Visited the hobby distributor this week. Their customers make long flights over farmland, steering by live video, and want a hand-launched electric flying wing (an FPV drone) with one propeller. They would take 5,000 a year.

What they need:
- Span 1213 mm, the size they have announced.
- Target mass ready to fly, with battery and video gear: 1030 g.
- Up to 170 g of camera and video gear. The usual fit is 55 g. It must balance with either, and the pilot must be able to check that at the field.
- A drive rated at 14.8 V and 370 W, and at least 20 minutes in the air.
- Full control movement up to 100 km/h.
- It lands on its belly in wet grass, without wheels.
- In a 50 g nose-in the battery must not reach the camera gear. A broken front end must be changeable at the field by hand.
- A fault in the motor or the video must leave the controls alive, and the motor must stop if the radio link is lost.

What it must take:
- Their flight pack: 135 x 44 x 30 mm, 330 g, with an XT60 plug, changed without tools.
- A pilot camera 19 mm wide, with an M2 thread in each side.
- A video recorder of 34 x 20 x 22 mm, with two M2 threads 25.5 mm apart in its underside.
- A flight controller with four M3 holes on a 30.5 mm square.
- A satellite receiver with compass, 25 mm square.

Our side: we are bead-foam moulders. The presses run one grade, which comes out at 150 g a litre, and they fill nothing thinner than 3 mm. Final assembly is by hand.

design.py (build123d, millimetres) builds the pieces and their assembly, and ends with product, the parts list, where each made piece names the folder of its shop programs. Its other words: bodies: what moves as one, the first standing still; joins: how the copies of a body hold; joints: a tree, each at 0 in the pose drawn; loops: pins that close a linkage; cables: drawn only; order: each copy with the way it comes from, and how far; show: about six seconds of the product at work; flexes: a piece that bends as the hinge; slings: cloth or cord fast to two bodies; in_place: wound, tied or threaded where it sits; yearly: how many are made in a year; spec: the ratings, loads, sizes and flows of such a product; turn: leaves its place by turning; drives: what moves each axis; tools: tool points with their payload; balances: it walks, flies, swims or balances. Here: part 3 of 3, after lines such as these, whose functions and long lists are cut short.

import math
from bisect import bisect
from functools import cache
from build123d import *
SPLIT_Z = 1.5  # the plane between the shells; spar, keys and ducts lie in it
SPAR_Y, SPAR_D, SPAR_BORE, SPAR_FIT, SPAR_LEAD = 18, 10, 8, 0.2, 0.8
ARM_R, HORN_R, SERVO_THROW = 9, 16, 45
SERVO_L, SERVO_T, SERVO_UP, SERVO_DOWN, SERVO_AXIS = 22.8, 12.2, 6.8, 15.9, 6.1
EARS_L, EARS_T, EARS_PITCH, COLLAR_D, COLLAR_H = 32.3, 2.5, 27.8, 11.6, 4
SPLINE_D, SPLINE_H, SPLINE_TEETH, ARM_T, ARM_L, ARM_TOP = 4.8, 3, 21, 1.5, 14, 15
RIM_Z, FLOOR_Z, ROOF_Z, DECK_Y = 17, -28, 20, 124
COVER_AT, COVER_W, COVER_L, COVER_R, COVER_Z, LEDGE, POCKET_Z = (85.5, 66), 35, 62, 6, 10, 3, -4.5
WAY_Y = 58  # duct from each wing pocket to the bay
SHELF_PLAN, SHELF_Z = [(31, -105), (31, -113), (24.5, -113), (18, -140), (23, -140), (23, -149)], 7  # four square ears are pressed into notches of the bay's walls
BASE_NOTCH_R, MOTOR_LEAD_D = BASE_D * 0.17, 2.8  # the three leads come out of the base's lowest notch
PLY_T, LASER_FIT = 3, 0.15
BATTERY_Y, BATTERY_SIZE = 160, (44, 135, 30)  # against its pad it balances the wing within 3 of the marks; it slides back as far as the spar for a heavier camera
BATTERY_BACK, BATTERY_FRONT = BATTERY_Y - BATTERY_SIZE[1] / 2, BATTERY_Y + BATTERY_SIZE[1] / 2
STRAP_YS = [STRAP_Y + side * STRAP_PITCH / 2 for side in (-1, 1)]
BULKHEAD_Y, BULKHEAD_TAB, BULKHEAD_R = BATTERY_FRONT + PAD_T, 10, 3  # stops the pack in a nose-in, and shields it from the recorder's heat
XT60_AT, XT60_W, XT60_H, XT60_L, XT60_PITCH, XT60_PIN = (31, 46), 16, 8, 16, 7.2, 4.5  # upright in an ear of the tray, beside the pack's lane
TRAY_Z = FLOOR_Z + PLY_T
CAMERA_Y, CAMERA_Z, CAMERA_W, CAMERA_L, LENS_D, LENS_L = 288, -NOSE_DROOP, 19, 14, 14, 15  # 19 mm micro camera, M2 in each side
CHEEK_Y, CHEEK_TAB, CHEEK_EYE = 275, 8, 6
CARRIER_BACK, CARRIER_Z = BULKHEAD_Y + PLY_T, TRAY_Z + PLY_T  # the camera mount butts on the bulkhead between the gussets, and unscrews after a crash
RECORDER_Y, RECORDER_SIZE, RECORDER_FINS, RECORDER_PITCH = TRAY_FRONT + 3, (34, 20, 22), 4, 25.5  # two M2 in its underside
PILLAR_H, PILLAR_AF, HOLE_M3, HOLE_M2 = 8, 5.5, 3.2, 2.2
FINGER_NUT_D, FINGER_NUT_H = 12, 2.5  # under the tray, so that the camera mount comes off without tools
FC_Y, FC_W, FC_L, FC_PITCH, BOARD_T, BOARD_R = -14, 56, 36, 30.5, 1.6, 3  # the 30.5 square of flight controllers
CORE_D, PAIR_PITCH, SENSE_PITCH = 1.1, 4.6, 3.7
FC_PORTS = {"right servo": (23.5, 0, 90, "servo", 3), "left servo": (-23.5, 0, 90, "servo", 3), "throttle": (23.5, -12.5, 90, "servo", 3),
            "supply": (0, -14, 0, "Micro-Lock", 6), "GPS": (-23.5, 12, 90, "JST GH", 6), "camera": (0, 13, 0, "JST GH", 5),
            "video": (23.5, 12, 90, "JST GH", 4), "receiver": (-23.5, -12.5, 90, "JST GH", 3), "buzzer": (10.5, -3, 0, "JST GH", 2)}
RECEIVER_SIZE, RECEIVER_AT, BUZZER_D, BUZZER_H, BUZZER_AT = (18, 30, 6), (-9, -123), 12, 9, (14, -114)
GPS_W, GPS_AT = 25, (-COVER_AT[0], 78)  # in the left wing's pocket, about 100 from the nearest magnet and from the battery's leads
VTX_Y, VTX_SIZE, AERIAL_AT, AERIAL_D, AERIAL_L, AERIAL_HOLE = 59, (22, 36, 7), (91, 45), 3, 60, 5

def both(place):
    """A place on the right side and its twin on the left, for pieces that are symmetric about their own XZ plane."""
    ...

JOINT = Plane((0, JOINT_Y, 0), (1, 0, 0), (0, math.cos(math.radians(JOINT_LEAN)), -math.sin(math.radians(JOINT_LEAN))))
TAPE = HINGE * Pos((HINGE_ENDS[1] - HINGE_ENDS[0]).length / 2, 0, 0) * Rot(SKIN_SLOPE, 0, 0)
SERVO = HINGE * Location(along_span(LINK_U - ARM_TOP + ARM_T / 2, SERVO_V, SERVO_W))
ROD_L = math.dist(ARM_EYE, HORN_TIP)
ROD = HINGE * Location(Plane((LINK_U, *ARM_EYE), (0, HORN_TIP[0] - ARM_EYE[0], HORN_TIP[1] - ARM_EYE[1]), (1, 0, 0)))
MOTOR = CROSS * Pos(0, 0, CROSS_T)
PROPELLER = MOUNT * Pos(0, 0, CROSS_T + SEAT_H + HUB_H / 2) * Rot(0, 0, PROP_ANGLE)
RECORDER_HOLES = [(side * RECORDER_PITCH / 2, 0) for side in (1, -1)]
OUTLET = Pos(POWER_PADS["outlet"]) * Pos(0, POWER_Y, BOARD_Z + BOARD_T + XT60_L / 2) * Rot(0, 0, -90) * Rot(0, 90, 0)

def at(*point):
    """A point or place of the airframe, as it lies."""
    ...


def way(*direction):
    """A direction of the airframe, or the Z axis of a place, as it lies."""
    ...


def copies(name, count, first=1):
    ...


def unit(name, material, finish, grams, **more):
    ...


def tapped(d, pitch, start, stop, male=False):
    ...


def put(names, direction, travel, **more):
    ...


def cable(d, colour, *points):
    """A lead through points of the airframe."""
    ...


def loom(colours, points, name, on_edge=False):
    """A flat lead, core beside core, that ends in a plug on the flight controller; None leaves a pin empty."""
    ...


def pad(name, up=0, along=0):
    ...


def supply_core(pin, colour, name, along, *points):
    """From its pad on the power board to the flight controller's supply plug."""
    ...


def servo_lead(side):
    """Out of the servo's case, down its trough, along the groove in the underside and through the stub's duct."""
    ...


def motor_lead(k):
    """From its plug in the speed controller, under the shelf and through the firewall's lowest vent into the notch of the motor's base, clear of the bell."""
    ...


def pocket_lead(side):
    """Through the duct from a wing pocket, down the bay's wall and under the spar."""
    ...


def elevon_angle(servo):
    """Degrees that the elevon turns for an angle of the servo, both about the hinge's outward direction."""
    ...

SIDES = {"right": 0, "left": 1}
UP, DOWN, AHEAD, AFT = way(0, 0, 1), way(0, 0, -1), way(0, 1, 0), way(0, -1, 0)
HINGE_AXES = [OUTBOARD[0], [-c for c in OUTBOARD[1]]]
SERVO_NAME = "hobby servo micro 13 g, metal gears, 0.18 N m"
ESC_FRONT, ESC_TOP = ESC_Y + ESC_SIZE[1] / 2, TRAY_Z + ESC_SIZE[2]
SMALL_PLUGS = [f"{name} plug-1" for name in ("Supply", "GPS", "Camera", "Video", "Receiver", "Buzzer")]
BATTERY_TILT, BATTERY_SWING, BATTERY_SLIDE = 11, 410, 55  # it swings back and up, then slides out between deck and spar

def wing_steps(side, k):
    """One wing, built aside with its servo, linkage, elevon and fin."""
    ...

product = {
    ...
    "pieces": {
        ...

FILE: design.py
        "Servo output": unit(SERVO_NAME, "brass", "brass", 0.7, threads=[tapped(2, 0.4, (0, 0, SERVO_UP + COLLAR_H + SPLINE_H), (0, 0, SERVO_UP + COLLAR_H - 1))]),
        "Servo arm": unit("servo arm, single, for a 21-tooth spline", "pom", "white plastic", 0.4),
        "Battery": unit("lithium polymer battery 4S 14.8 V 3300 mAh 30C", "lithium polymer cells in sleeve", "black plastic", 330),
        "Battery strap": unit("hook-and-loop strap 15 x 200, rubber-faced", "fabric", "orange fabric", 3, flexible=True),
        "Power socket": unit("XT60 connector, shrouded half with side outlet, 60 A", "pa6", "yellow plastic", 3.5),
        "Battery plug": unit("XT60 connector, battery half, 60 A", "pa6", "yellow plastic", 3.5),
        "Power outlet": unit("XT60 connector, battery half for a board, 60 A", "pa6", "yellow plastic", 3.5),
        "Controller plug": unit("XT60 connector, shrouded half, 60 A", "pa6", "yellow plastic", 3.5),
        "Speed controller": unit("brushless speed controller 40 A, 7.4 to 14.8 V, with brake, low-voltage cut-off and failsafe", "circuit board in sleeve", "blue plastic", 36),
        "Flight controller": unit("flight controller board 5 V, gyro, accelerometer, barometer, OSD, separate 5 V regulator for camera and recorder, voltage and current inputs, keyed sockets, 30.5 holes", "FR4", "blue plastic", 13),
        "Lead plug": unit("servo lead plug, 3 poles, 2.54 pitch, keyed", "pa6", "black plastic", 0.5),
        "Supply plug": unit("latching plug Molex Micro-Lock Plus, 6 poles, 2.0 pitch, 4 A a pole", "pa6", "black plastic", 0.6),
        **{f"{name[0].upper()}{name[1:]} plug": unit(f"latching plug JST GH, {poles} poles, 1.25 pitch, 1 A a pole", "pa6", "white plastic", 0.2)
           for name, (*_, kind, poles) in FC_PORTS.items() if kind == "JST GH"},
        "Receiver": unit("radio receiver 2.4 GHz, 5 V, serial output, built-in aerial", "circuit board in sleeve", "black plastic", 5),
        "Video transmitter": unit("video transmitter 5.8 GHz, 7 to 26 V, 4.4 W (1 W until armed), with heat sink and whip aerial", "aluminium on FR4", "black anodised", 18),
        "Camera": unit("FPV micro camera 19 mm, 5 V 0.6 W", "abs", "dark grey plastic", 9,
                       threads=[tapped(2, 0.4, (side * CAMERA_W / 2, 0, 0), (side * (CAMERA_W / 2 - 4), 0, 0)) for side in (1, -1)]),
        "Recorder": unit("HD video recorder with heat sink and live output, 5 V 3 W (1 W until armed)", "aluminium on FR4", "black anodised", 28,
                         threads=[tapped(2, 0.4, (*hole, 0), (*hole, 5)) for hole in RECORDER_HOLES]),
        "GPS module": unit("GPS module with 18 mm patch and compass, 5 V", "ceramic on FR4", "#b08a70 plastic", 8),
        "Buzzer": unit("active buzzer 12 mm, 5 V", "abs", "black plastic", 2),
        "Pillar": unit("hexagon spacer M3 x 8, 5.5 across flats, tapped through", "aluminium 6061", "black anodised", 0.4, threads=[tapped(3, 0.5, (0, 0, 0), (0, 0, PILLAR_H))]),
        "Magnet": {"bought": "MAGNET 6x3"},
        "Motor screw": {"bought": "ISO10642 M3x6"},  # these, the tray's and boards' screws and the set screws go in with thread locker
        "Cross screw": {"bought": "TAPPING 2.9x9.5"},
        "Tray screw": {"bought": "ISO7045 M3x6"},
        "Board screw": {"bought": "ISO7045 M3x5"},
        "Camera screw": {"bought": "ISO7045 M2x6"},
        "Recorder screw": {"bought": "ISO7045 M2x6"},
        "Mount screw": {"bought": "ISO7045 M3x10"},
        "Finger nut": unit("flat knurled nut M3, 12 across", "aluminium 6061", "black anodised", 0.7, threads=[tapped(3, 0.5, (0, 0, 0), (0, 0, FINGER_NUT_H))]),
        "Arm screw": {"bought": "ISO7045 M2x4"},
        "Set screw": {"bought": "ISO4026 M3x4"},
        "Clip": {"bought": "DIN6799 1.5"},
        "Propeller washer": {"bought": "ISO7089 M5", "finish": "blackened steel"},
        "Propeller nut": {"bought": "ISO7040 M5", "finish": "blackened steel"},
    },
    "bodies": {
        "airframe": ["Fuselage-1"],
        "rotor": ["Motor bell-1", "Propeller-1", "Propeller washer-1", "Propeller nut-1"],
        **{f"{side} crank": [f"Servo output-{k + 1}", f"Servo arm-{k + 1}", f"Arm screw-{k + 1}"] for side, k in SIDES.items()},
        **{f"{side} rod": [f"Pushrod-{k + 1}", f"Rod stopper-{k + 1}", f"Set screw-{k + 1}", f"Clip-{k + 1}"] for side, k in SIDES.items()},
        **{f"{side} flap": [f"{side.capitalize()} elevon-1", f"Horn-{k + 1}"] for side, k in SIDES.items()},
    },
    "joins": [
        *([name, "Fuselage-1", "glue"] for name in ("Fuselage top-1", "Motor mount-1", "Tray-1", "Spar-1", *copies("Catch plate", 3, 2), *copies("Joint plate", 4))),
        *([name, "Fuselage top-1", "glue"] for name in ("Motor mount-1", "Catch plate-1", *copies("Catch plate", 2, 5), *copies("Joint plate", 4, 5))),
        *([name, "Fuselage top-1", "press"] for name in ("Shelf-1", "Right cover-1", "Left cover-1")),  # by ears and crush ribs; a finger lifts them out
        *([f"Magnet-{n}", "Nose-1" if n <= 4 else "Hatch-1", "glue"] for n in range(1, 7)),
        *([f"Magnet-{n}", f"Catch plate-{n}", "magnet"] for n in range(1, 7)),
        *([name, "Tray-1", "glue"] for name in ("Power socket-1", "Bulkhead-1", *copies("Gusset", 2))),
        *([name, "Bulkhead-1", "glue"] for name in ("Battery pad-1", *copies("Gusset", 2))),
        *([name, "Camera mount-1", "glue"] for name in (*copies("Camera cheek", 2), *copies("Mount screw", 2))),  # the screws stay put while their nuts are turned
        *([name, seat, "glue"] for name, seat in (  # on pads of hook-and-loop tape, from which they lift off
            ("Speed controller-1", "Tray-1"), ("Video transmitter-1", "Fuselage-1"), ("GPS module-1", "Fuselage-1"), ("Receiver-1", "Shelf-1"), ("Buzzer-1", "Shelf-1"))),
        *([name, held, "tie"] for name in copies("Battery strap", len(STRAP_YS)) for held in ("Battery-1", "Tray-1")),  # closed by their hooks and loops
        *([name, "Flight controller-1", "press"] for name in (*copies("Lead plug", 3), *SMALL_PLUGS)),  # plugs hold by sprung contacts and latches
        *([name, "Speed controller-1", "press"] for name in copies("Motor plug", 3)),
        ["Battery plug-1", "Power socket-1", "press"], ["Controller plug-1", "Power outlet-1", "press"], ["Power outlet-1", "Power board-1", "solder"],
        *(join for side, k in (("Right", 0), ("Left", 1)) for join in (
            *([name, f"{side} wing-1", "glue"] for name in (f"{side} wing top-1", "Fuselage-1", f"Fin-{k + 1}", f"Stiffener-{k + 1}", f"Servo case-{k + 1}",
                                                            f"Hinge tape-{k + 1}", f"Hinge cloth-{k + 1}", *(f"Joint plate-{n + k}" for n in (1, 3, 9)))),
            *([name, f"{side} wing top-1", "glue"] for name in ("Fuselage top-1", f"Fin-{k + 1}", *(f"Joint plate-{n + k}" for n in (5, 7)))),
            *([f"{name}-{k + 1}", f"{side} elevon-1", "glue"] for name in ("Hinge tape", "Hinge cloth", "Horn")),
            [f"Servo arm-{k + 1}", f"Servo output-{k + 1}", "press"])),  # a spline, held on by the arm's screw
    ],
    "joints": [
        {"name": "propeller", "type": "hinge", "on": "airframe", "moves": "rotor", "at": at(MOTOR), "axis": AHEAD},
        *(joint for side, k in SIDES.items() for joint in (
            {"name": f"{side} servo", "type": "hinge", "on": "airframe", "moves": f"{side} crank", "at": at(both(SERVO * Pos(0, 0, ARM_TOP - SPLINE_H))[k]),
             "axis": HINGE_AXES[k], "range": [-SERVO_THROW, SERVO_THROW]},
            {"name": f"{side} rod eye", "type": "hinge", "on": f"{side} crank", "moves": f"{side} rod", "at": at(both(ROD)[k]), "axis": HINGE_AXES[k]},
            {"name": f"{side} elevon", "type": "hinge", "on": "airframe", "moves": f"{side} flap", "at": at(both(TAPE)[k]), "axis": HINGE_AXES[k],
             "range": [round(elevon_angle(-SERVO_THROW), 1), round(elevon_angle(SERVO_THROW), 1)], "flexes": f"Hinge tape-{k + 1}"})),
    ],
    "loops": [{"between": [f"{side} rod", f"{side} flap"], "at": at(both(ROD * Pos(ROD_L, 0, 0))[k]), "axis": HINGE_AXES[k]} for side, k in SIDES.items()],
    "slings": [[f"Hinge cloth-{k + 1}", "airframe", f"{side} flap"] for side, k in SIDES.items()],
    "drives": [
        {"joint": "propeller", "by": ["Motor base-1", "Motor bell-1"], "rated": 0.17, "peak": 0.24, "speed": 114000},  # 25 A, 35 A, 19000 rpm
        *({"joint": f"{side} servo", "by": [f"Servo case-{k + 1}", f"Servo output-{k + 1}"], "rated": 0.06, "peak": 0.18, "speed": 600} for side, k in SIDES.items()),
    ],
    "tools": [{"on": "Camera mount-1", "at": at(0, RECORDER_Y, CARRIER_Z), "payload_kg": 0.17}],  # all camera and video gear, of which 55 g is fitted
    "balances": True,
    # Battery rail, 14.8 V, 15 A at full throttle and 35 A in bursts: battery, XT60 plug, and the power board's shunts. There it parts into three fused branches,
    # so that a fault of motor or video leaves the controls alive. The pack is bare, as flight packs are. Pulling its plug isolates all.
    # Motor branch: 50 A fuse, XT60 outlet, speed controller (40 A, with its cut-off against a flat pack), three leads to the motor (25 A).
    # Video branch, 14.8 V, 0.6 A: 1 A fuse and filter, by way of the flight controller to the video transmitter, and through a separate 5 V regulator there to recorder and camera.
    # 5 V branch, 3 A: 3 A fuse and regulator, to the flight controller, and through its plugs to the two servos (0.8 A each), receiver, GPS and buzzer.
    # The power board's lamp shows that the 5 V rail is up while the hatch is off for plugging in.
    # Supply plug: ground, 5 V, pack volts (1 to 11), pack current (50 mV an ampere), ground, video 14.8 V. They give the pilot volts and mAh, and the low-pack alarm.
    # All other plugs: ground, supply, then signals. Servos and throttle: pulses, with the throttle's middle pin empty. Receiver: serial. GPS: serial, and I2C for the compass.
    # Camera: video and serial, by way of the recorder. Transmitter: video and power control. Transmitter and recorder idle at 1 W each until the motor is armed.
    # Start: the flight controller holds the motor still until 0.5 s after it feels the throw begin.
    # Stop: the speed controller arms at low throttle only, and is cut when the radio link is lost.
    "cables": [
        *(cable(3.5, colour, (8 + 4 * k, BATTERY_BACK, -2), (8 + 4 * k, BATTERY_BACK - 6, -1.5), (13 + k, 68 + 3 * k, 6), (23, 56 + 4 * k, 12), (XT60_AT[0] - 1, y + 1, 6),
                (XT60_AT[0], y, -1), (XT60_AT[0], y, FLOOR_Z + 1.5 * XT60_L)) for k, colour in ((-1, "red"), (1, "black")) for y in [XT60_AT[1] + k * XT60_PITCH / 2]),
        *(cable(3.5, colour, (XT60_AT[0], XT60_AT[1] - XT60_W / 2, z), (XT60_AT[0], 33, z), (25 + 2 * k, SPAR_Y - k, -21), (9 + k, 8 - 2 * k, -22), (2 + 2 * k, -8, -22.5),
                (0.6 * pad(name)[0], -28, -22.5), pad(name, -BOARD_T - 3, 3), pad(name, -BOARD_T))
          for k, z, name, colour in ((-1, TRAY_Z + 7, "battery +", "red"), (1, TRAY_Z + 3, "battery -", "black"))),
        *(cable(3.5, colour, *((OUTLET * Pos(-XT60_L - up, k * XT60_PITCH / 2)).position for up in (0, 4)), (4 * k, ESC_FRONT + 0.5, 20), (4 * k - 5, ESC_FRONT - 7, 11),
                (4 * k - 5, ESC_FRONT - 7, -4), (4 * k - 5, ESC_FRONT - 7, ESC_TOP)) for k, colour in ((-1, "red"), (1, "black"))),
        *(cable(MOTOR_LEAD_D, colour, *motor_lead(k)) for k, colour in ((-1, "red"), (0, "yellow"), (1, "black"))),
        supply_core(0, "black", "5 V", PAIR_PITCH / 2, (-17, -44, -2)), supply_core(1, "red", "5 V", -PAIR_PITCH / 2, (-16, -47, 0)),
        supply_core(2, "blue", "sense", -SENSE_PITCH / 2, (-8, -51, 1), (-5, -42, 2)), supply_core(3, "green", "sense", SENSE_PITCH / 2, (-7.5, -47, -1), (-2.5, -41, -1)),
        supply_core(4, "black", "video", -PAIR_PITCH / 2, (16, -47, 0)), supply_core(5, "red", "video", PAIR_PITCH / 2, (17, -44, -2)),
        *loom(("black", None, "white"), [(8, ESC_FRONT - 8, ESC_TOP), (10, ESC_FRONT - 7, -9), (18, ESC_FRONT, -1), (25, -70, 2), (29, -42, 6), (28, -30, 8)], "throttle"),
        *loom(("brown", "red", "orange"), servo_lead(1), "right servo", on_edge=True),
        *loom(("brown", "red", "orange"), servo_lead(-1), "left servo", on_edge=True),
        *loom(("black", "red", "yellow", "green"), [(COVER_AT[0] - VTX_SIZE[0] / 2, WAY_Y, SPLIT_Z - 1), *pocket_lead(1)], "video"),

        *loom(("black", "red", "green", "yellow", "blue", "white"),
              [(GPS_AT[0], GPS_AT[1] - GPS_W / 2, POCKET_Z + 2), (GPS_AT[0] + 2, WAY_Y + 2.5, -1.5), (GPS_AT[0] + 8, WAY_Y, 0.5), *pocket_lead(-1)], "GPS"),
        *(cable(CORE_D, colour, (k * CORE_D, CAMERA_Y - CAMERA_L / 2, CAMERA_Z + 3), (k * CORE_D, CHEEK_Y + 3, CAMERA_Z + 1), (k * CORE_D, CHEEK_Y - 4, CARRIER_Z + 7),
                (k * CORE_D, RECORDER_Y + RECORDER_SIZE[1] / 2, CARRIER_Z + 5)) for k, colour in ((-1, "black"), (0, "red"), (1, "yellow"))),
        *loom(("black", "red", "yellow", "green", "blue"),
              [(-RECORDER_SIZE[0] / 2, RECORDER_Y + 2, CARRIER_Z + 6), (-25, RECORDER_Y, CARRIER_Z + 7), (-31, 236, -10), (-37.5, 208, 1), (-38.5, 180, 0), (-38.5, 150, -4),
               (-37.5, 80, -10), (-35, 45, -14), (-27, 22, -14), (-11, 14, -10), (-1, 9, -5), (0, 3.5, -1.5)], "camera"),
        *loom(("black", "red", "white"), [(RECEIVER_AT[0] - 5, RECEIVER_AT[1] + RECEIVER_SIZE[1] / 2, SHELF_Z + PLY_T + 3), (-15, -100, 13), (-23, -70, 9), (-29, -42, 3),
                                          (-28, -30, -0.5)], "receiver"),
        *loom(("black", "red"), [(BUZZER_AT[0], BUZZER_AT[1] + BUZZER_D / 2 - 0.1, SHELF_Z + PLY_T + 3), (15, -98, 13), (16, -75, 13), (12, -40, 9), (10.5, -22, 1)], "buzzer"),
    ],
    "order": [
        {"put": ["Fuselage-1"]},
        {"group": "tray", "steps": [
            {"put": ["Tray-1"]}, put("Bulkhead-1", UP, 15), put(copies("Gusset", 2), UP, 35), put("Battery pad-1", AFT, 15),
            put(copies("Pillar", 8), UP, 15), put(copies("Tray screw", 8), DOWN, 15),
            {"group": "power", "steps": [{"put": ["Power board-1"]}, put("Power outlet-1", UP, 30)]},
            put(["Flight controller-1", "Speed controller-1", "Power socket-1"], UP, 25), put("@power", UP, 25), put(copies("Board screw", 8), UP, 15),
            {"put": copies("Battery strap", len(STRAP_YS)), "in_place": "wound"}]},  # round the tray while its underside is free; their ends stay open for the pack
        put("@tray", UP, 70), put("Fuselage top-1", UP, 70), put("Motor mount-1", AFT, 40),
        {"group": "motor", "steps": [
            {"put": ["Motor base-1", "Motor stator-1", *copies("Motor bearing", 2), "Motor bell-1"]}, put("Motor cross-1", AHEAD, 15), put(copies("Motor screw", 4), AHEAD, 15)]},
        put("@motor", AFT, 40), put(copies("Cross screw", 4), AFT, 45), put([*copies("Motor plug", 3), "Controller plug-1"], UP, 50),
        put(copies("Catch plate", 4), way(*JOINT.z_dir), 25), put(copies("Catch plate", 2, 5), UP, 25),
        put("Spar-1", way(1, 0, 0), 380),
        *(step for side, k in SIDES.items() for step in (*wing_steps(side, k), put(f"@{side} wing", way(1 - 2 * k, 0, 0), 160))),
        put(copies("Joint plate", 4), DOWN, 20), put(copies("Joint plate", 4, 5), UP, 20),
        {"group": "camera", "steps": [
            {"put": ["Camera mount-1"]}, put(copies("Camera cheek", 2), UP, 15), put(copies("Mount screw", 2), UP, 15),
            put("Recorder-1", UP, 30), put(copies("Recorder screw", 2), DOWN, 15),
            put("Camera-1", AHEAD, 30), put("Camera screw-1", way(1, 0, 0), 15), put("Camera screw-2", way(-1, 0, 0), 15)]},
        put("@camera", UP, 40), put(copies("Finger nut", 2), DOWN, 20),
        put(["Shelf-1", "Video transmitter-1", "GPS module-1"], UP, 50), put(["Receiver-1", "Buzzer-1"], UP, 40),
        put([*copies("Lead plug", 3), *SMALL_PLUGS], UP, 50),
        put("Right cover-1", UP, 70), put("Left cover-1", UP, 30),
        put("Propeller-1", AFT, 30), put("Propeller washer-1", AFT, 20), put("Propeller nut-1", AFT, 20),
        {"put": ["Battery-1"], "turn": {"at": at(0, BATTERY_FRONT, TRAY_Z + BATTERY_SWING), "axis": way(-1, 0, 0), "angle": BATTERY_TILT},
         "path": [way(0, -BATTERY_SLIDE * math.cos(math.radians(BATTERY_TILT)), BATTERY_SLIDE * math.sin(math.radians(BATTERY_TILT))), way(0, 0, 70)]},
        put("Battery plug-1", UP, 60),
        {"group": "nose", "steps": [{"put": ["Nose-1"]}, put(copies("Magnet", 4), way(*-JOINT.z_dir), 15)]},
        put("@nose", AHEAD, 160),
        {"group": "hatch", "steps": [{"put": ["Hatch-1"]}, put(copies("Magnet", 2, 5), DOWN, 15)]},
        {"put": ["@hatch"], "turn": {"at": at(0, DECK_Y, ROOF_Z), "axis": way(-1, 0, 0), "angle": 4}, "path": [way(0, -10, 0), way(0, 0, 50)]},
    ],
    "show": [
        {"move": {"propeller": 765 * (k + 1), "right servo": right, "left servo": left}, "seconds": 1.2, "steady": True}
        for k, (right, left) in enumerate(((-40, -40), (-40, 40), (40, -40), (40, 40), (0, 0)))
    ],
    "spec": {
        "size": [1213, None, None],
        "grams": 1030,
        "volts": 14.8,
        "watts": 370,
        "work": [{"drive": f"{side} servo", "by": "motor", "out": f"{side} elevon", "travel": 45, "newtons": 60, "rated": 180} for side in SIDES],  # air load at 100 km/h
        "loads": [{"on": "Propeller-1", "newtons": 10, "way": AHEAD, "at": at(PROPELLER)},  # full thrust is 7.5 N; a third more for gusts
                  {"on": "Bulkhead-1", "newtons": 165, "way": AHEAD, "at": at(0, BULKHEAD_Y, TRAY_Z + BATTERY_SIZE[2] / 2)}],  # the pack at 50 g, in a nose-in
    },
}
